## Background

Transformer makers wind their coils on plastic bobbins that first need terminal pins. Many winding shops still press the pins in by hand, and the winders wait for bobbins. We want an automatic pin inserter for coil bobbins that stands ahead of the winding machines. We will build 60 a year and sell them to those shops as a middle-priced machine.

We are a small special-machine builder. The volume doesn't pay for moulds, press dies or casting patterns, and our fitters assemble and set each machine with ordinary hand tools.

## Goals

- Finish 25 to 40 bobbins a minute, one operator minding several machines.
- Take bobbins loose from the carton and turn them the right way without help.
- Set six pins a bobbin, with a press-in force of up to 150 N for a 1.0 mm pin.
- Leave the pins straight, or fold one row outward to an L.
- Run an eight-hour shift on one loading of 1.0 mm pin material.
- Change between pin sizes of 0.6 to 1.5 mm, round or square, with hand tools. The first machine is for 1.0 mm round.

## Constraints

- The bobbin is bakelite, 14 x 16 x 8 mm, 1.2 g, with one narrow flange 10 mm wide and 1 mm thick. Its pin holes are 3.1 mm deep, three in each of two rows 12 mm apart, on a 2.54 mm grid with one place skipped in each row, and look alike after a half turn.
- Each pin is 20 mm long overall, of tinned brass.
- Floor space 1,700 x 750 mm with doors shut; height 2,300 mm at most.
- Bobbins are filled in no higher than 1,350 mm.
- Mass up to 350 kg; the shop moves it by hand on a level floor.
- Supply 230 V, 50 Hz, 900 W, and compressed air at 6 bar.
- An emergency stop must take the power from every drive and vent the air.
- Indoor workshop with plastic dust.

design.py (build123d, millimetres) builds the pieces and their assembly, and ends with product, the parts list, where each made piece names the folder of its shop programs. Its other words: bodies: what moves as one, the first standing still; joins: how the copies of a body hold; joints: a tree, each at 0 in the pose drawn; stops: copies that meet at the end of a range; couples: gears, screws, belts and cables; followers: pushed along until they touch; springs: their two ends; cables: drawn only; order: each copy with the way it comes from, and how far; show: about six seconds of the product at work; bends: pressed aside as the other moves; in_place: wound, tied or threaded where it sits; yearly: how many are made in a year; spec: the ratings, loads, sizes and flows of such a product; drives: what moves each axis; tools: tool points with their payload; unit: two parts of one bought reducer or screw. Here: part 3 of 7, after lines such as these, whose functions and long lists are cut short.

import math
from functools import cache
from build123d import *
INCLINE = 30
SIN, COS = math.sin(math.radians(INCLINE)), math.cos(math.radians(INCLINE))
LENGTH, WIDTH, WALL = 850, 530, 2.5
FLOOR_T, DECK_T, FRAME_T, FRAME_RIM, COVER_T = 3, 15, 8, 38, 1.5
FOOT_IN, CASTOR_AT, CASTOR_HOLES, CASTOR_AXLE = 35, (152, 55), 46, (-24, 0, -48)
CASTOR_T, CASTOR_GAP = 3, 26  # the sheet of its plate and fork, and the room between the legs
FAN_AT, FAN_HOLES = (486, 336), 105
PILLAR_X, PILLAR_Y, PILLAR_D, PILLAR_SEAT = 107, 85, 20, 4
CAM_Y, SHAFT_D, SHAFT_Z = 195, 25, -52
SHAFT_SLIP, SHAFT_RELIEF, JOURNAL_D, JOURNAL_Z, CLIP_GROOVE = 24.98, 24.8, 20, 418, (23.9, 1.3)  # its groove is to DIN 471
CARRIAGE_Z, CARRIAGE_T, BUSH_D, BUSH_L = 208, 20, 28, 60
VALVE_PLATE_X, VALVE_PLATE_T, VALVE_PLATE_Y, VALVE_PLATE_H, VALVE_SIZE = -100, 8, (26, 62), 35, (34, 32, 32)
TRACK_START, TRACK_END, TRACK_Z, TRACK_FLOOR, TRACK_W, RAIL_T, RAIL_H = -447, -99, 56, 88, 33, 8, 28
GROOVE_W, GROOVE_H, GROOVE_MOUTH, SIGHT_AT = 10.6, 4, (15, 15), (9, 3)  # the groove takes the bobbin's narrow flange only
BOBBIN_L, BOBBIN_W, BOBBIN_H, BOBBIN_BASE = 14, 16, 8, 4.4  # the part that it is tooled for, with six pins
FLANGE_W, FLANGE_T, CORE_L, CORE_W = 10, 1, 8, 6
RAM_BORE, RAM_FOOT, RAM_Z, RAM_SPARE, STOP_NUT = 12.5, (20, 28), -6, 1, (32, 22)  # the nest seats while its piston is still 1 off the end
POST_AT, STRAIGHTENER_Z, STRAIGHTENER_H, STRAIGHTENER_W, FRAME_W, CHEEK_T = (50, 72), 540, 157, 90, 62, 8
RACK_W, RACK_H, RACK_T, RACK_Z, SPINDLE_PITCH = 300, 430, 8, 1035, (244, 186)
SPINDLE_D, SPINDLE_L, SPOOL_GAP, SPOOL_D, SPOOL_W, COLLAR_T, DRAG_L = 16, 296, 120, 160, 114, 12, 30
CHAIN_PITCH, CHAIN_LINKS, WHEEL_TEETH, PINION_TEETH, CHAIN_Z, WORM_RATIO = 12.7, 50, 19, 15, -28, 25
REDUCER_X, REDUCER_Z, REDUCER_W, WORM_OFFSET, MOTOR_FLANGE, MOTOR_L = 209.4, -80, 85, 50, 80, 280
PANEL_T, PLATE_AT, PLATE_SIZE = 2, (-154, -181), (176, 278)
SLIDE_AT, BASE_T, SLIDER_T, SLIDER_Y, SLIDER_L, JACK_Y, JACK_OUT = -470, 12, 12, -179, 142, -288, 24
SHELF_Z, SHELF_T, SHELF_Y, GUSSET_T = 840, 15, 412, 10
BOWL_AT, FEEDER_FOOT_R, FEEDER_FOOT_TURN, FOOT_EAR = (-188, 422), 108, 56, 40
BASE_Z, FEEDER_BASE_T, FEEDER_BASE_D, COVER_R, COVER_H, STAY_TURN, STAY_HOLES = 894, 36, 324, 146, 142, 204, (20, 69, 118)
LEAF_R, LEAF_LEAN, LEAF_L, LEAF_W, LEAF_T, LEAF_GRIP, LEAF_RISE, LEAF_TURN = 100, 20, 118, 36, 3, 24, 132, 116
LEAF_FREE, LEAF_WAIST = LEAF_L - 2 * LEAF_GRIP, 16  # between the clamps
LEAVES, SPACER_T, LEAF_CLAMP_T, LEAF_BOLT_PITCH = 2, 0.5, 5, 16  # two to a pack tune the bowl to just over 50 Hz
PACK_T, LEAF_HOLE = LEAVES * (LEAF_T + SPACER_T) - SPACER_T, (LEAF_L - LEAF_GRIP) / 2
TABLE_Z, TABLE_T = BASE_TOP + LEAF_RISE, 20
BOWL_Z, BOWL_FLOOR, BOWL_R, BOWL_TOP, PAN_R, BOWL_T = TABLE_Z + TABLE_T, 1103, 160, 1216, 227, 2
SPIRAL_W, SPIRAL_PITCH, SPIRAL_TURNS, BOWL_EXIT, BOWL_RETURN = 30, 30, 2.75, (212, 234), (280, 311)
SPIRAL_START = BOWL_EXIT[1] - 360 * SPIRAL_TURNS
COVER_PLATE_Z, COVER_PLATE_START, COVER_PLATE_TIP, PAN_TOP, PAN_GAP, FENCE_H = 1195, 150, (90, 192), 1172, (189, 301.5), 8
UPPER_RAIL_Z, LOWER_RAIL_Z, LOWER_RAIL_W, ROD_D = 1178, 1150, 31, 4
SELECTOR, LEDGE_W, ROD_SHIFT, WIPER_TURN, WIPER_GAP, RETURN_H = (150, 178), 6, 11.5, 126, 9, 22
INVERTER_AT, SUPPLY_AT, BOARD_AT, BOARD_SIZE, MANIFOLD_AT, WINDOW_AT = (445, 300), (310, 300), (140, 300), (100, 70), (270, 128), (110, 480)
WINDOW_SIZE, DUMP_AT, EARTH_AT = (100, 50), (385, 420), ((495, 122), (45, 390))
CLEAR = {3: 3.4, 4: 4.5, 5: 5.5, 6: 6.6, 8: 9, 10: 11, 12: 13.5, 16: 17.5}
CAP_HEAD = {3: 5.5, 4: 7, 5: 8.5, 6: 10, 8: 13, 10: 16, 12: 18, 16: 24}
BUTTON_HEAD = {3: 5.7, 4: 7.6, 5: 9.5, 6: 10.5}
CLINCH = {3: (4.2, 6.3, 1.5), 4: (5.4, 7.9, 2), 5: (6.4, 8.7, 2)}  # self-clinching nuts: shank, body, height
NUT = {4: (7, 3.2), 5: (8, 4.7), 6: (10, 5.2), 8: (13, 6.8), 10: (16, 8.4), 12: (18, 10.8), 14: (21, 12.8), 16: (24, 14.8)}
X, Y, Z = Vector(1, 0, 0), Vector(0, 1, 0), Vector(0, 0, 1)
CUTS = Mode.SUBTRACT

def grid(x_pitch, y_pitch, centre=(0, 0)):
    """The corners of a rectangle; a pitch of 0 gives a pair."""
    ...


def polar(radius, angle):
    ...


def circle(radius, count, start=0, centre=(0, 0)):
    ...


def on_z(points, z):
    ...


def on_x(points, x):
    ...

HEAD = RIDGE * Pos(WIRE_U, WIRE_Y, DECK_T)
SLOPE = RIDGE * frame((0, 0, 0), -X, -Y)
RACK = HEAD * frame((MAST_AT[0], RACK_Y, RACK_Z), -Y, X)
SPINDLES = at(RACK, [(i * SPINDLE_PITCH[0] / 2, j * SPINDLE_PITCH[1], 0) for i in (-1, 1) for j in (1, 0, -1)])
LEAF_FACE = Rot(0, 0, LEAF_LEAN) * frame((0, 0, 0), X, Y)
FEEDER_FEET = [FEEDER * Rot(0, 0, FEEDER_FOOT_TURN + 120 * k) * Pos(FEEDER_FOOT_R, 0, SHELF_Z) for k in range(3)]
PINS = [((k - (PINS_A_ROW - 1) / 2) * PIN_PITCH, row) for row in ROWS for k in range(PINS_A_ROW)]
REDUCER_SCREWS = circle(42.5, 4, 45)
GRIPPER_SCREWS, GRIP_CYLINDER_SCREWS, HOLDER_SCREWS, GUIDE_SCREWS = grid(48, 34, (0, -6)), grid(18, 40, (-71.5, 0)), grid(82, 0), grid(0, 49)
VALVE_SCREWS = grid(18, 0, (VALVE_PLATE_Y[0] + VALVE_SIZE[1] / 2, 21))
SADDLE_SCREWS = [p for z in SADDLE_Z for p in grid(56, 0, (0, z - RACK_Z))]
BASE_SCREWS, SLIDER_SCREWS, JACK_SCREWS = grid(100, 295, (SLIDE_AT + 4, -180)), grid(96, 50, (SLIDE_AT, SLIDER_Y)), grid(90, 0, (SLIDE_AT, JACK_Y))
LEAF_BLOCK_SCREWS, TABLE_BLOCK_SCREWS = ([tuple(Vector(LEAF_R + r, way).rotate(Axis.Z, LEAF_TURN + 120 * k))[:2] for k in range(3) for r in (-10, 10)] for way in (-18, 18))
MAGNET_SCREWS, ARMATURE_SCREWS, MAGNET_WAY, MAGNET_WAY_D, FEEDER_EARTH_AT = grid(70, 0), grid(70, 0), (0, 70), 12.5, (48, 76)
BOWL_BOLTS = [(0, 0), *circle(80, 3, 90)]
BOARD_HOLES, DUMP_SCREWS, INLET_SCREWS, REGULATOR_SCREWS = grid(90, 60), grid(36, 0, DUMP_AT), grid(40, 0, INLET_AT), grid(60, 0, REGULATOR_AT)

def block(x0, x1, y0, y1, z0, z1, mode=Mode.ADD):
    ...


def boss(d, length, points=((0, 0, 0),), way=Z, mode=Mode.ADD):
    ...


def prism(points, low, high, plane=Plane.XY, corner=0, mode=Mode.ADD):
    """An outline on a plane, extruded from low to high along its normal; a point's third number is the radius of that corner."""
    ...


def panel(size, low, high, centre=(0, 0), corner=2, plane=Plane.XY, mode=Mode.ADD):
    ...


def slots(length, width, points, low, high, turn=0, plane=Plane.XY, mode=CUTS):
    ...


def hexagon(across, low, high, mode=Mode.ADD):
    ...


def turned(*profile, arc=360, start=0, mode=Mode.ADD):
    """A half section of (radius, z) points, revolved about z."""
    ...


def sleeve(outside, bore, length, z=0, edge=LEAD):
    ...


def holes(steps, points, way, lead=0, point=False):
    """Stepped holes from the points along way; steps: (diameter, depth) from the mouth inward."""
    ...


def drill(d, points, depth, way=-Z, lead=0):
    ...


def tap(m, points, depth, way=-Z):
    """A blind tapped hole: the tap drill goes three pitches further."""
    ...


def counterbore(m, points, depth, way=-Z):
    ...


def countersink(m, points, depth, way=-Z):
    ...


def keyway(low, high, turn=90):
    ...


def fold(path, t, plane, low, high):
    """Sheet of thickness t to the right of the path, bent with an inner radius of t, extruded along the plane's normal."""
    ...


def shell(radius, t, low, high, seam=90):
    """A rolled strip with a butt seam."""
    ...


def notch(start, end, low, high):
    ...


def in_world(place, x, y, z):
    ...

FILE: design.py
def make_spool_plate():
    with BuildPart() as plate:
        panel((RACK_W, RACK_H), -RACK_T, 0, corner=3)
        drill(CLEAR[8], [(RACK.inverse() * s).position for s in SPINDLES] + on_z(SADDLE_SCREWS, 0), RACK_T)
    return plate.part


def make_spindle():
    with BuildPart() as spindle:
        sleeve(SPINDLE_D, 0, SPINDLE_L, edge=1)
        tap(8, [(0, 0, 0)], 20, Z)
    return spindle.part


def make_collar():
    with BuildPart() as collar:
        sleeve(32, SPINDLE_D + 0.1, COLLAR_T)
        drill(5, [(16, 0, COLLAR_T / 2)], 10, -X)
    return collar.part


# ---------------------------------------------------------------- shelf

def make_slide_base():
    with BuildPart() as base:
        panel((152, 352), 0, BASE_T, (SLIDE_AT, -180))
        drill(8, on_z(BASE_SCREWS + SLIDER_SCREWS, BASE_T), BASE_T)
        drill(6, on_z(JACK_SCREWS, BASE_T), BASE_T)
    return base.part


def make_jack_block():
    with BuildPart() as part:
        block(SLIDE_AT - 55, SLIDE_AT + 55, JACK_Y - 8, JACK_Y + 8, 0, 24)
        drill(CLEAR[6], on_z(JACK_SCREWS, 24), 24)
        drill(10, [(SLIDE_AT, JACK_Y + 8, JACK_OUT - BASE_T)], 16, -Y)
    return part.part


def make_slider():
    with BuildPart() as slider:
        panel((124, SLIDER_L), 0, SLIDER_T, (SLIDE_AT, SLIDER_Y))
        slots(34, CLEAR[8], SLIDER_SCREWS, 0, SLIDER_T, 90)  # they set the bowl's height
    return slider.part


def make_gusset():
    low, high = (in_world(SLOPE, 0, SLIDER_Y + side * (SLIDER_L / 2 - 5), BASE_T + SLIDER_T) for side in (-1, 1))
    under = SHELF_Z - SHELF_T
    nose = low.X - (under - 10 - low.Z) * COS / SIN
    with BuildPart() as gusset:
        prism([(low.X, low.Z), (high.X, high.Z), (high.X, under), (nose, under), (nose, under - 10)], 0, GUSSET_T)
    return gusset.part


def make_shelf():
    half = [(-398, 160), (-342, 220), (102, 178), (128, 160)]
    with BuildPart() as shelf:
        prism(half + [(x, -y) for x, y in half[::-1]], -SHELF_T, 0)
        drill(6, [in_world(foot, FOOT_EAR, 0, 0) - Vector(0, SHELF_Y, SHELF_Z) for foot in FEEDER_FEET], SHELF_T)
    return shelf.part


# ---------------------------------------------------------------- bowl feeder

def make_feeder_base():
    t = FEEDER_BASE_T
    with BuildPart() as base:
        sleeve(FEEDER_BASE_D, 0, t, edge=2)
        drill(CLEAR[8], on_z(LEAF_BLOCK_SCREWS + MAGNET_SCREWS, t), t)
        drill(CLEAR[6], on_z(circle(COVER_R - 7, 3, STAY_TURN), t), t)
        tap(8, on_z(circle(FEEDER_FOOT_R, 3, FEEDER_FOOT_TURN), 0), 16, Z)
        drill(MAGNET_WAY_D, [(*MAGNET_WAY, t)], t)  # the magnet's lead
        tap(5, [(*FEEDER_EARTH_AT, t)], 12)  # its earth screw
    return base.part


def make_leaf_block():
    """Drawn in the frame of its leaf: x round the bowl, y up."""
    floor = -LEAF_RISE / 2
    low, high, screw = (in_world(LEAF_FACE, s, 0, -PACK_T / 2) for s in (-LEAF_L / 2 - 2, LEAF_GRIP - LEAF_L / 2, -LEAF_HOLE))
    with BuildPart() as part:
        prism([(-30, floor), (low.X, floor), (low.X, low.Y), (high.X, high.Y, 1), (-30, high.Y)], -LEAF_W / 2, LEAF_W / 2)
        tap(8, [screw + Z * z for x, z in grid(0, LEAF_BOLT_PITCH)], 16, -Plane(LEAF_FACE).z_dir)
        tap(8, [(-18, floor, z) for z in (-10, 10)], 18, Y)
    return part.part


def make_leaf_spring():
    """Its waist bends edgewise as the bowl twists, so that its ends don't slip in the clamps."""
    with BuildPart() as leaf:
        with BuildSketch() as outline:
            Rectangle(LEAF_L, LEAF_W)
            with Locations(*grid(0, LEAF_W)):
                SlotOverall(LEAF_FREE, LEAF_W - LEAF_WAIST, mode=CUTS)
            rows = outline.vertices().group_by(Axis.Y)
            fillet(rows[0] + rows[-1], 2)
        extrude(amount=LEAF_T)
        drill(CLEAR[8], on_z(grid(2 * LEAF_HOLE, LEAF_BOLT_PITCH), LEAF_T), LEAF_T)
    return leaf.part


def make_leaf_clamp(t=LEAF_CLAMP_T):
    with BuildPart() as clamp:
        panel((LEAF_GRIP, LEAF_W), 0, t)
        drill(CLEAR[8], on_z(grid(0, LEAF_BOLT_PITCH), t), t)
    return clamp.part


def make_leaf_spacer():
    """It keeps the leaves from rubbing on each other."""
    return make_leaf_clamp(SPACER_T)


def make_feeder_table():
    with BuildPart() as table:
        sleeve(2 * COVER_R - 6, 0, TABLE_T, edge=1)
        countersink(8, on_z(TABLE_BLOCK_SCREWS + ARMATURE_SCREWS, TABLE_T), TABLE_T)
        drill(12, on_z(BOWL_BOLTS, TABLE_T), TABLE_T)
    return table.part


def make_cover_stay():
    with BuildPart() as stay:
        sleeve(14, 0, 126)
        tap(6, [(0, 0, 0)], 12, Z)
        drill(5, [(7, 0, z) for z in STAY_HOLES], 14, -X)
    return stay.part


def make_feeder_cover():
    with BuildPart() as cover:
        shell(COVER_R, 0.8, 0, COVER_H, STAY_TURN - 5)
        for k, heights in enumerate((STAY_HOLES, STAY_HOLES[:1], STAY_HOLES[:1])):
            way = Vector(*polar(1, STAY_TURN + 120 * k))
            drill(CLEAR[5], [way * (COVER_R - 1) + Z * (z) for z in heights], 3, way)
    return cover.part


def make_bowl_foot():
    with BuildPart() as foot:
        boss(2 * (BOWL_R - BOWL_T), 4)
        drill(CLEAR[12], on_z(BOWL_BOLTS, 4), 4)
    return foot.part


def make_bowl_skirt():
    with BuildPart() as skirt:
        shell(BOWL_R - BOWL_T, BOWL_T, 0, BOWL_FLOOR - BOWL_Z)
    return skirt.part


def make_bowl_hub():
    with BuildPart() as hub:
        sleeve(30, 13, BOWL_FLOOR - BOWL_Z - 4)
    return hub.part


def make_bowl_floor():
    with BuildPart() as floor:
        boss(2 * PAN_R, BOWL_T)
        drill(CLEAR[12], on_z(BOWL_BOLTS, BOWL_T), BOWL_T)
        inner = BOWL_R - SPIRAL_W - 0.3
        turned((inner, 0), (BOWL_R + 0.3, 0), (BOWL_R + 0.3, BOWL_T), (inner, BOWL_T), arc=math.ceil(360 * BOWL_T / SPIRAL_PITCH) + 1, start=SPIRAL_START - 0.2, mode=CUTS)  # the spiral begins flush in this slot
    return floor.part


COVER_MID = (COVER_PLATE_START + BOWL_EXIT[0]) / 2
COVER_TILT = Rot(0, 0, COVER_MID) * Rot(math.degrees(math.atan(SPIRAL_PITCH / (2 * math.pi * BOWL_R))), 0, 0) * Rot(0, 0, -COVER_MID)  # it climbs with the spiral


def make_bowl_wall():
    """Its rim climbs from the exit round to the cover plate."""
    top, low, sweep_angle = BOWL_TOP - BOWL_FLOOR, COVER_PLATE_Z - BOWL_FLOOR, 360 + COVER_PLATE_START - BOWL_EXIT[0]
    path = Wire([Edge.make_helix((top - low) * 360 / sweep_angle, top - low, BOWL_R, (0, 0, low - 1))]).rotate(Axis.Z, BOWL_EXIT[0] + 5)
    with BuildPart() as seat:
        turned((100, 0), (300, 0), (300, 40), (100, 40), arc=BOWL_EXIT[0] + 3 - COVER_PLATE_START, start=COVER_PLATE_START)
    with BuildPart() as wall:
        shell(BOWL_R, BOWL_T, BOWL_T, top)
        with BuildSketch(Plane.XZ.rotated((0, 0, BOWL_EXIT[0] + 5))):
            with Locations((BOWL_R, low - 1)):
                Rectangle(20, 30, align=(Align.CENTER, Align.MIN))
        sweep(path=path, is_frenet=True, mode=CUTS)
        notch(*BOWL_EXIT, UPPER_RAIL_Z + BOWL_T - BOWL_FLOOR, top)  # the parts leave here
        add(Pos(0, 0, low) * COVER_TILT * seat.part, mode=CUTS)  # the cover plate lies here
        notch(*BOWL_RETURN, 0, BOWL_T + RETURN_H)  # and come back from the pan here, on edge too
    return wall.part


def make_cover_plate():
    """It lies 12 over the spiral's end: a bobbin that lies flat passes, and its slanted edge sweeps all others back into the bowl."""
    outer = BOWL_R + BOWL_T
    with BuildPart() as plate:
        with BuildSketch():
            with BuildLine():
                rim = CenterArc((0, 0), outer, COVER_PLATE_START + 0.2, BOWL_EXIT[0] - COVER_PLATE_START - 0.2)
                Polyline(rim @ 1, polar(BOWL_R - SPIRAL_W - 4, BOWL_EXIT[0] + 2), polar(*COVER_PLATE_TIP), rim @ 0)
            make_face()
        extrude(amount=BOWL_T, dir=Z)
    return plate.part


def make_pan_wall():
    top = PAN_TOP - BOWL_FLOOR
    with BuildPart() as wall:
        shell(PAN_R, BOWL_T, 0, top)
        notch(*PAN_GAP, LOWER_RAIL_Z - BOWL_FLOOR, top)  # the lower rail runs out over it
        notch(PAN_GAP[1] - 4, PAN_GAP[1], LOWER_RAIL_Z - BOWL_FLOOR - 4, top)  # room for its knee
    return wall.part


def make_pan_fence():
    """It stands behind the rail's straight, and rises to the pan wall's rim."""
    length = round(math.sqrt(PAN_R**2 - (PAN_R - LOWER_RAIL_W) ** 2) - 0.1, 1)
    with BuildPart() as fence:
        prism([(0, 0), (length, 0), (length, PAN_TOP - LOWER_RAIL_Z), (0, FENCE_H)], -BOWL_T, 0)
    return fence.part


def make_spiral_track():
    radius = BOWL_R - SPIRAL_W / 2
    with BuildPart() as track:
        path = Wire([Edge.make_helix(SPIRAL_PITCH, SPIRAL_PITCH * SPIRAL_TURNS, radius)])
        with BuildSketch(Plane(path @ 0, X, path % 0)):
            Rectangle(SPIRAL_W, BOWL_T)
        sweep(path=path, is_frenet=True)
    return track.part


def spiral_height(angle):
    """Of the top of its last turn."""
    return BOWL_FLOOR + BOWL_T + SPIRAL_PITCH * (SPIRAL_TURNS - (BOWL_EXIT[1] - angle) / 360)


EXIT_GUIDE = Vector(polar(BOWL_R - SPIRAL_W + 1, BOWL_EXIT[0] - 8)), Vector(polar(BOWL_R - 1, BOWL_EXIT[1] - 0.5))
RETURN_GUIDE = Vector(polar(PAN_R - 1.5, BOWL_RETURN[0] + 3)), Vector(polar(BOWL_R + 2 * BOWL_T, BOWL_RETURN[1]))


def make_exit_guide():
    """It stands across the spiral's end and turns the parts out onto the upper rail."""
    (start, end), top = EXIT_GUIDE, COVER_PLATE_Z - UPPER_RAIL_Z + 1
    points = [start + (end - start) * k / 4 for k in range(5)]
    foot = [((p - start).length, round(spiral_height(math.degrees(math.atan2(p.Y, p.X)) % 360) - UPPER_RAIL_Z + 0.1, 1)) for p in points]
    with BuildPart() as guide:
        prism([*foot, (foot[-1][0], top), (0, top)], -BOWL_T, 0)
    return guide.part


def make_return_guide():
    """It stands across the pan and leads what fell off the rails back into the bowl."""
    with BuildPart() as guide:
        block(0, round((RETURN_GUIDE[1] - RETURN_GUIDE[0]).length), 0, 20, 0, BOWL_T)
    return guide.part


UPPER_RAIL_END = 112
UPPER_RAIL_EDGE = [polar(202, BOWL_EXIT[0] + 9), polar(205, 335), polar(213, UPPER_RAIL_END)]


def make_upper_rail():
    inner = BOWL_R + BOWL_T
    with BuildPart() as rail:
        with BuildSketch():
            with BuildLine():
                ThreePointArc(*UPPER_RAIL_EDGE)
                wall = CenterArc((0, 0), inner, BOWL_EXIT[0], 360 + UPPER_RAIL_END - BOWL_EXIT[0])
                Line(wall @ 0, UPPER_RAIL_EDGE[0])
                Line(wall @ 1, UPPER_RAIL_EDGE[-1])
            make_face()
        extrude(amount=BOWL_T, dir=Z)
        onward = Plane.XZ.rotated((0, 0, UPPER_RAIL_END + 90))
        fold([(-2, BOWL_T), (6, BOWL_T), (50, LOWER_RAIL_Z - UPPER_RAIL_Z + 5)], BOWL_T, onward, inner + 1, 209)  # a slide down to the lower rail
    return rail.part


def make_rail_gusset():
    with BuildPart() as gusset:
        prism([(0, 0), (36, 0), (36, -4), (0, -14)], -BOWL_T / 2, BOWL_T / 2)
    return gusset.part


def upper_rod_path():
    edge = Edge.make_three_point_arc(*UPPER_RAIL_EDGE)
    return Wire([Edge.make_three_point_arc(*[edge.arc_center + (edge @ k - edge.arc_center) * (1 - ROD_D / 2 / edge.radius) for k in (0, 0.5, 1)])])


def make_rod(path):
    with BuildPart() as rod:
        with BuildSketch(Plane(path @ 0, z_dir=path % 0)):
            Circle(ROD_D / 2)
        sweep(path=path)
    return rod.part


def make_upper_rod():
    return make_rod(upper_rod_path())


RAIL_START = 100  # degrees round the bowl
HANDOVER = in_world(HEAD, TRACK_START - 2, 0, TRACK_FLOOR + 0.8) - Vector(*BOWL_AT, LOWER_RAIL_Z)  # short of the track, which doesn't shake, and a little above it
RAIL_KNEE = HANDOVER.X - (BOWL_T - HANDOVER.Z) * COS / SIN
INNER_ROD_R, OUTER_ROD_R = (-HANDOVER.Y + side * (GROOVE_W + ROD_D) / 2 for side in (-1, 1))  # the flange runs between them


def make_lower_rail():
    """The inner rod pushes each bobbin out onto a ledge. One that runs on its narrow flange, lengthwise, has its middle 5 from the rod and stays;
    any other has it 7 or more from the rod, and tips into the pan.."""
    inner, shift = PAN_R - LOWER_RAIL_W, 16.5
    with BuildPart() as rail:
        turned((BOWL_R, 0), (PAN_R, 0), (PAN_R, BOWL_T), (BOWL_R, BOWL_T), arc=270 - RAIL_START, start=RAIL_START)
        boss(2 * (inner - shift), BOWL_T, [(0, -shift, 0)], mode=CUTS)
        with BuildSketch():
            Polygon((0, 0), *[polar(2 * PAN_R, angle) for angle in SELECTOR], align=None)
            with Locations((0, -ROD_SHIFT)):
                Circle(INNER_ROD_R - ROD_SHIFT + ROD_D / 2 + LEDGE_W, mode=CUTS)
        extrude(amount=BOWL_T, dir=Z, mode=CUTS)
        fold([(0, BOWL_T), (RAIL_KNEE, BOWL_T), (HANDOVER.X, HANDOVER.Z)], BOWL_T, Plane.XZ, inner, PAN_R)
        drill(4, [HANDOVER - Vector(COS, 0, -SIN) * (SIGHT_AT[0] - 2) - Y * SIGHT_AT[1]], BOWL_T, Vector(-SIN, 0, -COS))  # the track sensor sees the flange through it
    return rail.part


def make_wiper():
    """It passes over a bobbin that lies flat, and sweeps off one that stands on edge or rides on another."""
    with BuildPart() as wiper:
        block(-8, 112, 0, 10, 0, BOWL_T)
    return wiper.part


def make_rail_lug():
    with BuildPart() as lug:
        block(-6, 6, -12, 0, 0, 8)
        drill(4, [(0, -6, 8)], 8)
    return lug.part

def lower_rod_path(radius, shift, start, lead_in=0):
    """Round a centre that lies off the bowl's by shift, straight on, and down to the track; lead_in: degrees of a tighter bend before it."""
    z, knee, tight = BOWL_T + ROD_D / 2, RAIL_KNEE + ROD_D / 2 * math.tan(math.radians(INCLINE / 2)), 100
    centre = Vector(0, -shift, z)
    with BuildLine() as path:
        if lead_in:
            ThreePointArc(*[centre + Vector(polar(radius - shift - tight, start)) + Vector(polar(tight, start - lead_in * k)) for k in (1, 0.5, 0)])
        ThreePointArc(*[centre + Vector(polar(radius - shift, angle)) for angle in (start, 225, 270)])
        FilletPolyline((0, -radius, z), (knee, -radius, z), (HANDOVER.X + ROD_D / 2 * SIN, -radius, HANDOVER.Z + ROD_D / 2 * COS), radius=6.5)
    return path.wire()


def outer_rod_path():
    return lower_rod_path(OUTER_ROD_R, ROD_SHIFT - 3, SELECTOR[1] + 2)  # it begins 3 further out, as a funnel


def inner_rod_path():
    return lower_rod_path(INNER_ROD_R, ROD_SHIFT, SELECTOR[0] - 5, 30)


def make_outer_rod():
    return make_rod(outer_rod_path())


def make_inner_rod():
    return make_rod(inner_rod_path())


def make_valve_board():
    with BuildPart() as board:
        panel(BOARD_SIZE, 0, 1.6)
        drill(3.2, on_z(BOARD_HOLES, 1.6), 1.6)
    return board.part


# ---------------------------------------------------------------- standard parts

@cache
def make_cap_screw(m, length):
    with BuildPart() as screw:
        r = CAP_HEAD[m] / 2
        turned((0, -length), (0.4 * m, -length), (m / 2, 0.1 * m - length), (m / 2, 0), (r, 0), (r, 0.9 * m), (r - 0.1 * m, m), (0, m))
        hexagon(0.8 * m, 0.45 * m, m, CUTS)
    return screw.part


@cache
def make_button_screw(m, length):
    with BuildPart() as screw:
        r = BUTTON_HEAD[m] / 2
        turned((0, -length), (0.4 * m, -length), (m / 2, 0.1 * m - length), (m / 2, 0), (r, 0), (r, 0.1 * m), (0.8 * r, 0.35 * m), (0.45 * r, 0.55 * m), (0, 0.55 * m))
        hexagon(0.6 * m, 0.2 * m, m, CUTS)
    return screw.part


@cache
def make_sunk_screw(m, length):
    with BuildPart() as screw:
        turned((0, -length), (0.4 * m, -length), (m / 2, 0.1 * m - length), (m / 2, -0.62 * m), (1.12 * m, 0), (0, 0))
        hexagon(0.63 * m, -0.45 * m, 0, CUTS)
    return screw.part


@cache
def make_hex_bolt(m, length):
    with BuildPart() as bolt:
        hexagon(NUT[m][0], 0, 0.65 * m)
        boss(m, length, way=-Z)
    return bolt.part


@cache
def make_set_screw(m, length):
    with BuildPart() as screw:
        turned((0, -length), (0.35 * m, -length), (m / 2, 0.15 * m - length), (m / 2, 0), (0, 0))
        hexagon(m / 2, -m / 2, 0, CUTS)
    return screw.part


@cache
def make_nut(m):
    with BuildPart() as nut:
        hexagon(NUT[m][0], 0, NUT[m][1])
        boss(m, NUT[m][1], mode=CUTS)
    return nut.part


@cache
def make_ring(outside, bore, length):
    """Washers, pins and the rings of bearings."""
    with BuildPart() as ring:
        boss(outside, length)
        if bore:
            boss(bore, length, mode=CUTS)
    return ring.part


def make_circlip():
    with BuildPart() as clip:
        boss(30, 1.2, [(0, -0.8, 0)])
        block(-6, 6, 10, 16, 0, 1.2)
        boss(CLIP_GROOVE[0], 1.2, mode=CUTS)
        block(-1, 1, 0, 17, 0, 1.2, CUTS)
        drill(2, on_z(grid(7, 0, (0, 13.8)), 1.2), 1.2)
    return clip.part


def make_stud(m, length):
    with BuildPart() as stud:
        boss(m, length, way=-Z)
    return stud.part


@cache
def make_key(length):
    with BuildPart() as key:
        slots(length, 8, [(0, 0)], -SHAFT_D / 2 - 3, 4 - SHAFT_D / 2, 90, Plane.XZ, Mode.ADD)
    return key.part


def make_standoff():
    with BuildPart() as standoff:
        hexagon(5.5, 0, 10)
        boss(3, 6, way=-Z)
        drill(3, [(0, 0, 10)], 7)
    return standoff.part


def make_follower(d, width, m, stud, thread, collar=0):
    """ISO 7063 stud type; an eccentric collar is drawn in its middle setting."""
    shank, side = (collar or m) / 2 - 0.01, 0.37 * d
    plain = [(m / 2 - 0.01, -10), (shank, -10)] if collar else []
    with BuildPart() as follower:
        turned((0, -stud), (m / 2, -stud), (m / 2, thread - stud), (m / 2 - 0.01, thread - stud), *plain, (shank, 0), (side, 0), (side, 0.6), (d / 2, 0.6), (d / 2, width + 0.6),
               (side, width + 0.6), (side, width + 1.2), (0, width + 1.2))
        hexagon(m / 2, width - 3, width + 1.2, CUTS)
    return follower.part


def make_guide_bush():
    with BuildPart() as bush:
        sleeve(BUSH_D + 0.04, PILLAR_D + 0.05, BUSH_L)
    return bush.part


@cache
def make_clinch_nut(m):
    shank, body, height = CLINCH[m]
    with BuildPart() as nut:
        turned((m / 2, -0.9), (shank / 2, -0.9), (shank / 2, 0), (body / 2, 0), (body / 2, height), (m / 2, height))
    return nut.part


@cache
def make_weld_stud(m, length):
    with BuildPart() as stud:
        boss(m, length)
        boss(12, 1)
    return stud.part


def make_ring_terminal():
    with BuildPart() as terminal:
        boss(10, 0.8)
        block(0, 16, -2, 2, 0, 0.8)
        boss(4.5, 9, [(8, 0, 2.25)], X)
        drill(5.3, [(0, 0, 0.8)], 0.8)
    return terminal.part


def make_guide_roller():
    w = STRAIGHTENER_W / 12 - 0.01
    with BuildPart() as roller:
        turned((4, -w), (5, -w), (5, -4.5), (6, -4), (7, -2.5), (7, -1), (5.9, 0), (7, 1), (7, 2.5), (6, 4), (5, 4.5), (5, w), (4, w))
    return roller.part


def make_stroke_screw():
    length = 150
    with BuildPart() as screw:
        sleeve(32, 0, 12, edge=1.5)
        boss(10, length, way=-Z)
    return screw.part


def make_pad_bolt():
    with BuildPart() as bolt:
        boss(14, 92, [(0, 0, 12)])
        hexagon(6, 98, 104, CUTS)
    return bolt.part


def make_bolt_pad():
    with BuildPart() as pad:
        sleeve(15, 0, 12, edge=1.5)
    return pad.part


# ---------------------------------------------------------------- bought units: drive

def pitch_radius(teeth):
    return CHAIN_PITCH / 2 / math.sin(math.pi / teeth)


CHAIN_LEAN = math.asin((pitch_radius(WHEEL_TEETH) - pitch_radius(PINION_TEETH)) / REDUCER_X)


def chain_pins():
    """From the top of the chain wheel, clockwise."""
    big, small, a = pitch_radius(WHEEL_TEETH), pitch_radius(PINION_TEETH), math.degrees(CHAIN_LEAN)
    run, wrap = REDUCER_X * math.cos(CHAIN_LEAN) / CHAIN_PITCH, PINION_TEETH * (0.5 - a / 180)
    pins = []
    for s in range(CHAIN_LINKS):
        if s < run:
            pins.append(Vector(polar(big, 90 - a)) + Vector(polar(s * CHAIN_PITCH, -a)))
        elif s < run + wrap:
            pins.append(Vector(REDUCER_X, 0) + Vector(polar(small, 90 - a - (s - run) * 360 / PINION_TEETH)))
        elif s < 2 * run + wrap:
            pins.append(Vector(REDUCER_X, 0) + Vector(polar(small, a - 90)) - Vector(polar((s - run - wrap) * CHAIN_PITCH, a)))
        else:
            pins.append(Vector(polar(big, a - 90 - (s - 2 * run - wrap) * 360 / WHEEL_TEETH)))
    return pins


def make_chain():
    pins = chain_pins()
    links = [Location((p + q) / 2, (0, 0, math.degrees(math.atan2(q.Y - p.Y, q.X - p.X)))) for p, q in zip(pins, pins[1:] + pins[:1])]
    with BuildPart() as chain:
        for row, z in ((links[0::2], 3.9), (links[1::2], 5.7)):
            with BuildSketch(Plane.XY.offset(z), Plane.XY.offset(-z - 1.6)):
                with Locations(*row):
                    SlotCenterToCenter(CHAIN_PITCH, 11.4)
            extrude(amount=1.6)
        boss(8.5, 12, [p - Z * 6 for p in pins])
    return chain.part


def make_sprocket(teeth, pin, hub):
    """ISO 606 08B-1, its hub down; pin: a roller that lies in one of its gaps."""
    r, start = pitch_radius(teeth), math.degrees(math.atan2(pin.Y, pin.X))
    with BuildPart() as sprocket:
        with BuildSketch(Plane.XY.offset(-3.6)):
            Circle(r + 2.6)
            with PolarLocations(r, teeth, start):
                Circle(4.3, mode=CUTS)
                Polygon((-2, -3.8), (5, -7.3), (5, 7.3), (-2, 3.8), align=None, mode=CUTS)
        extrude(amount=7.2)
        boss(hub, 24.4, way=-Z)
        drill(SHAFT_D, [(0, 0, 3.6)], 28)
        keyway(-25, 4)
        drill(6, [(0, -hub / 2, -16)], hub / 2, Y)
    return sprocket.part


def make_reducer_case():
    mid = -REDUCER_W / 2
    with BuildPart() as case:
        panel((144, 120), -REDUCER_W, 0, (12, 0), 14)
        boss(70, 3)
        boss(120, 10, [(WORM_OFFSET, -MOTOR_FLANGE, mid)], Y)
        boss(66, MOTOR_FLANGE, [(WORM_OFFSET, -MOTOR_FLANGE, mid)], Y)
        for z in range(-70, -10, 11):
            block(80, 85, -44, 44, z, z + 4, CUTS)  # cooling ribs
        boss(25.2, REDUCER_W + 3, [(0, 0, -REDUCER_W)], mode=CUTS)
        boss(78, 26, [(0, 0, mid - 13)], mode=CUTS)
        holes([(80, 3.5), (32.2, 56), (26, 134)], [(WORM_OFFSET, -MOTOR_FLANGE, mid)], Y)
        drill(8, on_z(REDUCER_SCREWS, 0), 14)
    return case.part


def make_reducer_output():
    top = CHAIN_Z + 3.6 - REDUCER_Z
    with BuildPart() as output:
        boss(SHAFT_D, REDUCER_W + top, [(0, 0, -REDUCER_W)])
        boss(75, 24, [(0, 0, -REDUCER_W / 2 - 12)])
        slots(25, 8, [(0, top - 14)], -SHAFT_D / 2 - 3, 0, 90, Plane.XZ, Mode.ADD)
    return output.part


def make_worm():
    with BuildPart() as worm:
        boss(32, 51, [(0, 0, 4)])
        boss(24, 128, [(0, 0, 4)])
        boss(19, 42, mode=CUTS)
        block(-3, 3, 0, 12.3, 0, 42, CUTS)
    return worm.part


def make_motor_housing():
    with BuildPart() as housing:
        with BuildSketch(Plane.XY.offset(-42)):
            Circle(68)
            with PolarLocations(70, 28):
                Rectangle(15, 3)
        extrude(amount=-133)
        turned((0, 3), (40, 3), (40, 0), (60, 0), (60, -26), (74, -34), (74, -48), (0, -48))  # IEC 80 B14 flange
        block(-49, 49, 60, 122, -152, -54)  # terminal box
        drill(19.2, [(0, 0, 3)], 180)
        boss(71, 90, [(0, 0, -150)], mode=CUTS)
    return housing.part


def make_motor_brake():
    with BuildPart() as brake:
        turned((9.6, -175), (52, -175), (52, -218), (9.6, -218))
        boss(8, 70, [(-50, 0, -200)], -X)  # its release lever
        boss(18, 24, [(-110, 0, -200)], -X)
    return brake.part


def make_motor_encoder():
    with BuildPart() as encoder:
        turned((9.6, -218), (30, -218), (30, -232), (9.6, -232))
    return encoder.part


def make_handwheel():
    """With the brake released it inches the head, 32 turns to a cycle."""
    with BuildPart() as wheel:
        sleeve(100, 19, 9, -MOTOR_L - 10.5, 1)
    return wheel.part


def make_motor_cowl():
    with BuildPart() as cowl:
        turned((0, -MOTOR_L), (70, -MOTOR_L), (78, 8 - MOTOR_L), (78, -175), (66, -175), (66, -177), (76.5, -177), (76.5, 9 - MOTOR_L), (69.5, 1.5 - MOTOR_L), (0, 1.5 - MOTOR_L))
        slots(96, 6, [(0, 12 * k) for k in (-3.5, -2.5, -1.5, 1.5, 2.5, 3.5)], -MOTOR_L, 2 - MOTOR_L)
        drill(21, [(0, 0, -MOTOR_L)], 2, Z)
        slots(30, 10, [(0, -200)], -80, -70, 90, Plane.YZ)
    return cowl.part


def make_motor_shaft():
    with BuildPart() as shaft:
        boss(19, MOTOR_L + 50.5, [(0, 0, 40)], -Z)
        boss(70, 70, [(0, 0, -140)])
        block(-3, 3, 0, 12, 5, 35)
        with Locations((0, 0, 32 - MOTOR_L)):
            with PolarLocations(35, 7):
                Box(56, 3, 26)
    return shaft.part


# ---------------------------------------------------------------- bought units: air

# Compact cylinders (ISO 21287 from 20 up), by bore: side, length, hole pitch, hole diameter, rod, rod's shoulder, rod's thread, its depth
CYLINDERS = {12: (27.5, 45, 16, 4, 6, 4.5, 3, 8), 32: (47, 69, 32.5, 5.1, 12, 7, 8, 14), 50: (65.5, 75, 46.5, 6.8, 16, 8, 10, 16)}
RAM_TAIL = 63


def make_cylinder_body(bore):
    side, length, pitch, hole, rod = CYLINDERS[bore][:5]
    with BuildPart() as body:
        panel((side, side), 0, length, corner=side / 10)
        for x, y in circle(side / 2, 4)[:3]:
            panel((5, 5), 12, length - 12, (x, y), 0.5, mode=CUTS)  # grooves for switches
        drill(hole, on_z(grid(pitch, pitch), length), length)
        drill(rod + 0.2, [(0, 0, length)], length - 10)
        drill(5, [(0, -side / 2, z) for z in (7, length - 7)], 4.5, Y)  # ports
    return body.part


def make_cylinder_rod(bore):
    side, length, pitch, hole, d, shoulder, thread, deep = CYLINDERS[bore]
    with BuildPart() as rod:
        boss(d, length + shoulder - 10, [(0, 0, 10)])
        drill(thread, [(0, 0, length + shoulder)], deep)
    return rod.part


def make_ram_cylinder():
    side, length, pitch, hole, rod = CYLINDERS[50][:5]
    with BuildPart() as body:
        add(make_cylinder_body(50))
        drill(rod + 0.2, [(0, 0, 0)], length, Z)
        drill(11, on_z(grid(pitch, pitch), 0), 5, Z)
    return body.part


def make_ram_rod():
    """It goes right through; the nut on its tail meets the cylinder, and so sets how far the pins stand out of the bobbin."""
    with BuildPart() as rod:
        add(make_cylinder_rod(50))
        boss(CYLINDERS[50][4], RAM_TAIL + 10, [(0, 0, -RAM_TAIL)])
    return rod.part


def make_ram_stop_nut():
    with BuildPart() as nut:
        sleeve(STOP_NUT[0], 16, STOP_NUT[1])
        drill(17, [(0, 0, STOP_NUT[1])], 8)
    return nut.part


def make_cylinder_switch():
    """It is clamped in a groove of its cylinder."""
    with BuildPart() as switch:
        block(-2.5, 2, -2.4, 2.4, -9, 9)
    return switch.part


def make_flat_cylinder_body():
    with BuildPart() as body:
        block(-88, -55, -26, 26, 0, 22)
        chamfer(body.edges().filter_by(Axis.X).group_by(Axis.Z)[-1], 1)
        drill(10.2, [(-55, 0, 11)], 30, -X)
        counterbore(4, on_z(GRIP_CYLINDER_SCREWS, 22), 22)
        drill(5, [(-74, 26, 11)], 5, -Y)
    return body.part


def make_flat_cylinder_rod():
    with BuildPart() as rod:
        boss(10, 40, [(-85, 0, 11)], X)
        boss(6, 8, [(-45, 0, 11)], X)
    return rod.part


def make_manifold():
    with BuildPart() as manifold:
        block(-70, 70, -30, 30, 0, 20)
        for k in range(-2, 3):
            block(20 * k - 9, 20 * k + 9, -30, 32, 20, 47)
            block(20 * k - 8, 20 * k + 8, 32, 70, 22, 46)  # coil with its plug
            boss(10, 8, [(20 * k, y, 47) for y in (-10, 10)])  # push-in fittings
        boss(8, 8, [(20 * k, y, 47) for k in range(-2, 2) for y in (-23, 23)])  # needles of the meter-out throttles
        drill(CLEAR[4], on_z(grid(124, 0), 20), 20)
    return manifold.part


def make_regulator():
    with BuildPart() as unit:
        panel((76, 40), 0, 3)
        block(-22, 22, -20, 20, 3, 46)
        boss(32, 50, [(0, 20, 25)], Y)  # knob
        boss(38, 75, [(0, -20, 25)], -Y)  # bowl
        boss(40, 20, [(0, 0, 46)])  # gauge
        boss(14, 28, [(22, 12, 28)], X)  # G1/4 inlet with shut-off slide
        drill(CLEAR[5], on_z(grid(60, 0), 3), 3)
    return unit.part


def make_jet_valve():
    with BuildPart() as valve:
        panel((46, 26), 0, 5)
        panel((21, 26), 5, 28)
        boss(26, 28, [(0, 0, 28)])
        drill(CLEAR[4], on_z(grid(36, 0), 5), 5)
    return valve.part


def make_gripper_valve():
    """Its port face lies on the cylinder's; the needle sets how softly the jaws shut."""
    x, y = VALVE_PLATE_X + VALVE_PLATE_T, VALVE_PLATE_Y[0]
    with BuildPart() as valve:
        block(x, x + VALVE_SIZE[0], y, y + VALVE_SIZE[1], 4, 4 + VALVE_SIZE[2])
        boss(5, 8, [(x + 8, y + 8, 4 + VALVE_SIZE[2])])
        boss(11, 6, [(x + 8, y + 8, 7 + VALVE_SIZE[2])])
        drill(4, on_x(VALVE_SCREWS, x), 10, X)
    return valve.part


def make_throttle():
    with BuildPart() as part:
        panel((26, 26), 0, 12)
        counterbore(5, [(0, 0, 12)], 12)
    return part.part


def make_track_jet():
    """Its nozzle points down the track, over the rail."""
    with BuildPart() as jet:
        block(-5, 12, -4.5, 4.5, 0, 8)
        drill(CLEAR[3], [(8, 0, 8)], 8)
        drill(5, [(0, 0, 8)], 3)
        drill(1.2, [(2, 4.5, 2.5)], 3, Vector(-1, -1, 0))
    return jet.part


def make_jet_stem():
    with BuildPart() as stem:
        panel((22, 24), 0, 5)
        drill(CLEAR[6], [(0, 0, 5)], 5)
        block(-6, 6, 10, 24, 0, 10)
        boss(8, 82, [(0, 20, 5)], JET_WAY)
    return stem.part


JET_WAY = Vector(polar(1, 64))


def make_jet_nozzle():
    with BuildPart() as nozzle:
        turned((0, 0), (5, 0), (5, 8), (1.5, 24), (0, 24))
    return nozzle.part


def make_gun_nozzle():
    with BuildPart() as nozzle:
        with BuildLine():
            path = FilletPolyline((-38, 8, 10), (-119, 43, 10), (-164, 42, 10), radius=15)
        with BuildSketch(Plane(path @ 0, z_dir=path % 0)):
            Circle(3)
        sweep()
    return nozzle.part


def make_blow_gun():
    """It hangs by its eye, nozzle up."""
    with BuildPart() as gun:
        prism([(10, -10), (10, 10), (-22, 16), (-44, 20), (-55, 8), (-61, -12), (-47, -8), (-33, -43), (-14, -88), (6, -88), (-8, -36)], 0, 20, corner=2)
        drill(CLEAR[5], [(0, 0, 20)], 20)
        boss(12, 18, [(-4, -88, 10)], -Y)
        add(make_gun_nozzle(), mode=CUTS)
    return gun.part


# ---------------------------------------------------------------- bought units: fittings

def make_levelling_foot():
    with BuildPart() as foot:
        turned((0, 0), (30, 0), (31, 2), (31, 14), (27, 19), (12, 24), (8, 24), (8, 120), (0, 120))
        hexagon(24, 24, 40)
    return foot.part


def make_castor_plate():
    with BuildPart() as plate:
        panel((62, 62), -CASTOR_T, 0, corner=5)
        turned((0, 0), (22, 0), (22, -6.5), (5, -6.5), (5, -11.2), (8, -11.2), (8, -13.5), (0, -13.5))  # the upper race and the king pin
        drill(CLEAR[6], on_z(grid(CASTOR_HOLES, CASTOR_HOLES), 0), CASTOR_T)
    return plate.part


def make_castor_fork():
    with BuildPart() as fork:
        boss(44, 4.4, [(0, 0, -11)])
        for y in (-CASTOR_GAP / 2 - CASTOR_T, CASTOR_GAP / 2):
            prism([(16, -10), (-24, -10), (-33, -48), (-28, -57), (-18, -55)], y, y + CASTOR_T, Plane.XZ)
        boss(8, 34, [Vector(CASTOR_AXLE) - Y * 17], Y)
        drill(10.2, [(0, 0, 0)], 11)
    return fork.part


def make_castor_wheel():
    with BuildPart() as wheel:
        turned((4.1, -12.5), (12, -12.5), (14, -9), (22, -9), (24, -12), (29, -12), (31.5, -8), (31.5, 8), (29, 12), (24, 12), (22, 9), (14, 9), (12, 12.5), (4.1, 12.5))
    return wheel.part


def make_inner_hinge_lug():
    with BuildPart() as lug:
        prism([(0, 4), (14, 4), (14, -3.5), (32, -3.5), (32, 10), (0, 10)], -20, 0)
        block(-2.5, 0, 0, 10, -20, 0)
        boss(6.6, 20, way=-Z)
        boss(4, 18)
    return lug.part


def make_inner_hinge_leaf():
    with BuildPart() as leaf:
        block(-30, 0, -3.5, 1.5, 0.2, 22)
        boss(6.6, 21.8, [(0, 0, 0.2)])
        boss(4.1, 19, mode=CUTS)
    return leaf.part


def make_butt_hinge_fixed():
    with BuildPart() as leaf:
        block(-22, -2, 3, 5, -32, 32)
        block(-5.5, 0, 1, 5, -11, 11)
        block(-5.5, 0, 0, 6, 11, 32, CUTS)
        block(-5.5, 0, 0, 6, -32, -11, CUTS)
        boss(10, 22, [(0, 0, -11)])
        boss(5, 64, [(0, 0, -32)])
        drill(CLEAR[4], [(-14, 3, z) for z in (-22, 0, 22)], 2, Y)
    return leaf.part


def make_butt_hinge_moving():
    with BuildPart() as leaf:
        block(0, 17, 3, 5, -32, 32)
        boss(10, 64, [(0, 0, -32)])
        block(-6, 5.5, -6, 6, -11.2, 11.2, CUTS)
        boss(5.1, 64, [(0, 0, -32)], mode=CUTS)
    return leaf.part


def make_latch_case():
    with BuildPart() as case:
        panel((28, 88), 0, 2.5)
        panel((23.8, 79.8), -16, 0, corner=1)
        panel((18, 50), 1.5, 2.5, (0, 12), 1, mode=CUTS)  # the handle lies flush
        panel((16, 14), 2.5, 5, (0, -28))  # its button
        drill(10.1, [(0, 0, -4)], 12)
        drill(4, on_z(grid(0, 56), -16), 8, Z)
    return case.part


def make_lock_latch_case():
    with BuildPart() as case:
        add(make_latch_case())
        panel((2, 8), 0, 5, (0, -28), 0.5, mode=CUTS)  # its keyhole
    return case.part


def make_latch_spindle():
    with BuildPart() as spindle:
        boss(10, 18, [(0, 0, -5)], -Z)
        block(-3.5, 3.5, -3.5, 3.5, -25.8, -23)
        drill(4, [(0, 0, -25.8)], 10, Z)
    return spindle.part


def make_latch_bracket(door):
    with BuildPart() as bracket:
        block(-10, 10, -43, 43, -18, -door)
        block(-10, 10, -41, 41, -16, 0, CUTS)
        drill(12, [(0, 0, -16)], 2)
        drill(CLEAR[4], on_z(grid(0, 56), -16), 2)
    return bracket.part


def make_latch_tongue(reach, catch):
    """catch: how far behind the door's face it bears."""
    with BuildPart() as tongue:
        block(-reach, 9, -9, 9, -26, -23)
        block(-reach, 15.5 - reach, -9, 9, min(-26, -catch - 3), max(-23, -catch))
        block(-reach, 12.5 - reach, -9, 9, -catch, 0, CUTS)
        for side in (-1, 1):
            prism([(side * 3, -catch), (side * 9, -catch), (side * 9, -catch - 2.2)], -reach, 12.5 - reach, Plane.YZ, mode=CUTS)  # its ramp draws the door in
        block(-3.55, 3.55, -3.55, 3.55, -26, -23, CUTS)
    return tongue.part


def make_grommet(d, wall, leads):
    """Its flange lies on z = 0, and its barb behind the wall."""
    r = d / 2
    with BuildPart() as grommet:
        turned((0, -wall - 3), (r - 1, -wall - 3), (r + 0.6, -wall), (r, -wall), (r, 0), (r + 3, 0), (r + 2, 2), (0, 2))
        for x, y, lead in leads:
            drill(lead + 0.5, [(x, y, 2)], wall + 5)
    return grommet.part


def make_edge_trim():
    """It lines the bulkhead's window."""
    with BuildPart() as trim:
        for grow, low, high in ((0, -WALL, 0), (6, 0, 2), (1.2, -WALL - 2, -WALL)):
            panel([size + grow for size in WINDOW_SIZE], low, high, corner=12 + grow / 2)
        panel([size - 4 for size in WINDOW_SIZE], -WALL - 2, 2, corner=10, mode=CUTS)
    return trim.part


def make_cable_clip():
    """It holds the fan's lead on the door."""
    with BuildPart() as clip:
        panel((19, 19), 0, 1.5)
        block(-3, 3, -4.5, 4.5, 0, 12)
        drill(5, [(-3, 0, 7.5)], 6, X)
    return clip.part


def make_tube_branch():
    """The track jet's tube runs through one side; the other is plugged."""
    with BuildPart() as branch:
        boss(11, 20, on_z(grid(10, 0, (5, 0)), -10))
        boss(5, 9, [(10, 0, -10)], -Z)
        drill(5.2, [(0, 0, 10)], 20)
    return branch.part


def make_cable_tie():
    """Drawn tight round a lead and a tube of 5."""
    with BuildPart() as tie:
        slots(12.4, 7.2, [(0, 0)], -1.25, 1.25, mode=Mode.ADD)
        block(-2, 2, 2.6, 6.6, -2.3, 2.3)
        slots(10.4, 5.2, [(0, 0)], -3, 3)
    return tie.part


def make_hole_plug():
    with BuildPart() as plug:
        turned((0, -3), (8.8, -3), (8.8, -COVER_T), (7.9, -COVER_T), (7.9, 0), (10, 0), (9, 1.5), (0, 2))
    return plug.part


def make_fan_frame():
    with BuildPart() as part:
        panel((120, 120), 0, 38, corner=7)
        drill(115, [(0, 0, 38)], 38)
        boss(62, 5)
        for turn in (0, 120, 240):
            with Locations(Rot(0, 0, turn)):
                block(0, 59, -2.5, 2.5, 0, 4)
        drill(4.3, on_z(grid(FAN_HOLES, FAN_HOLES), 38), 38)
        boss(6, 22)
    return part.part


def make_fan_rotor():
    with BuildPart() as rotor:
        boss(62, 28, [(0, 0, 6)])
        for k in range(5):
            with Locations(Rot(0, 0, 72 * k) * Location((40, 0, 20), (35, 0, 0))):
                Box(28, 34, 1.5)
        boss(6.1, 22.5, mode=CUTS)
    return rotor.part


def make_fan_guard():
    with BuildPart() as guard:
        for r in range(9, 58, 8):
            turned((r - 0.8, 1.2), (r + 0.8, 1.2), (r + 0.8, 3), (r - 0.8, 3))
        for turn in (45, 135):
            with Locations(Rot(0, 0, turn)):
                block(-72, 72, -0.9, 0.9, 0, 1.6)
        boss(9, 1.6, on_z(grid(FAN_HOLES, FAN_HOLES), 0))
        drill(CLEAR[4], on_z(grid(FAN_HOLES, FAN_HOLES), 3), 3)
    return guard.part


def make_spool():
    r, w = SPOOL_D / 2, SPOOL_W
    with BuildPart() as spool:
        half = [(8.2, 0), (28, 0), (28, 8), (50, 8), (50, 1), (52, 1), (52, 8), (r - 3, 8), (r - 3, 0), (r, 0), (r, 11), (45, 11)]
        turned(*half, *[(x, w - z) for x, z in half[::-1]])
        with Locations((0, 0, 5), (0, 0, w - 5)):
            with PolarLocations((r + 25) / 2, 24):
                Box(r - 28, 1.6, 8)
        drill(5.5, on_z(grid(36, 0), w), 10)
    return spool.part


def make_wire_coil():
    with BuildPart() as coil:
        turned((45, 11), (66, 11), (66, SPOOL_W - 11), (45, SPOOL_W - 11))
    return coil.part


def make_bobbin():
    """Its holes are alike after a half turn, so that it may come either end first."""
    with BuildPart() as bobbin:
        panel((BOBBIN_L, FLANGE_W), 0, FLANGE_T, corner=1)
        panel((CORE_L, CORE_W), FLANGE_T, BOBBIN_BASE, corner=1)
        panel((BOBBIN_L, BOBBIN_W), BOBBIN_BASE, BOBBIN_H, corner=1)
        panel((CORE_L - 2, CORE_W - 2), 0, BOBBIN_H, corner=0.5, mode=CUTS)
        drill(0.95, on_z([pin for k in (3, 4, 6) for pin in (PINS[k], PINS[-1 - k])], BOBBIN_H), 3.1, lead=0.4)
    return bobbin.part


def make_feeder_foot_plate():
    with BuildPart() as plate:
        boss(50, 5)
        slots(FOOT_EAR + 18, 18, [(FOOT_EAR / 2, 0)], 0, 5, mode=Mode.ADD)
        drill(CLEAR[6], [(FOOT_EAR, 0, 5)], 5)
    return plate.part


def make_feeder_foot_rubber():
    with BuildPart() as rubber:
        boss(40, BASE_Z - SHELF_Z - 5, [(0, 0, 5)])
        boss(8, 12, [(0, 0, BASE_Z - SHELF_Z)])
    return rubber.part


def make_magnet_core():
    with BuildPart() as core:
        block(-48, 48, -22, 22, 0, LEAF_RISE - 26)
        for x in (-32, 16):
            block(x, x + 16, -22, 22, 50, LEAF_RISE, CUTS)
        drill(8, on_z(MAGNET_SCREWS, 0), 18, Z)
    return core.part


def make_magnet_coil():
    with BuildPart() as coil:
        panel((63, 76), 50, 100, corner=8)
        block(-16, 16, -22, 22, 50, 100, CUTS)
    return coil.part


def make_magnet_armature():
    with BuildPart() as armature:
        block(-48, 48, -22, 22, -25, 0)
        drill(8, on_z(ARMATURE_SCREWS, 0), 18)
    return armature.part


# ---------------------------------------------------------------- bought units: electrics

@cache
def make_panel_nut(d, across, height=4):
    with BuildPart() as nut:
        hexagon(across, 0, height)
        boss(d, height, mode=CUTS)
    return nut.part


def make_toggle():
    with BuildPart() as toggle:
        boss(12, 10 + PANEL_T, [(0, 0, -PANEL_T)])
        with Locations(Location((0, 0, 8), (-8, 0, 0))):
            Cone(1.8, 3, 20, align=(Align.CENTER, Align.CENTER, Align.MIN))
        block(-8.5, 8.5, -14, 14, -26, -PANEL_T)
    return toggle.part


def make_button_body(d, bezel, height):
    with BuildPart() as body:
        sleeve(bezel, 0, height, edge=1)
        boss(d, 2.2 * d, way=-Z)
    return body.part


def make_button_cap(d, z):
    with BuildPart() as cap:
        turned((0, z), (d / 2, z), (d / 2, z + 2), (d / 2 - 1.5, z + 3.5), (0, z + 4))
    return cap.part


def make_fuse_holder():
    with BuildPart() as holder:
        sleeve(20, 0, 14, edge=2)
        boss(12, 36, way=-Z)
    return holder.part


def make_stop_body():
    with BuildPart() as body:
        boss(44, 1.5)
        boss(29, 12)
        boss(22, 47, way=-Z)
    return body.part


def make_stop_head():
    with BuildPart() as head:
        turned((0, 12), (9, 12), (9, 19), (20, 19), (20, 27), (17, 31), (9, 33.5), (0, 34))
    return head.part


def make_instrument(height, depth, window):
    with BuildPart() as case:
        panel((48, height), 0, 7)
        panel((44.8, 44.8 if height == 48 else 22), -depth, 0, corner=0.5)
        panel(window[:2], 6, 7, (0, window[2]), 1, mode=CUTS)
    return case.part
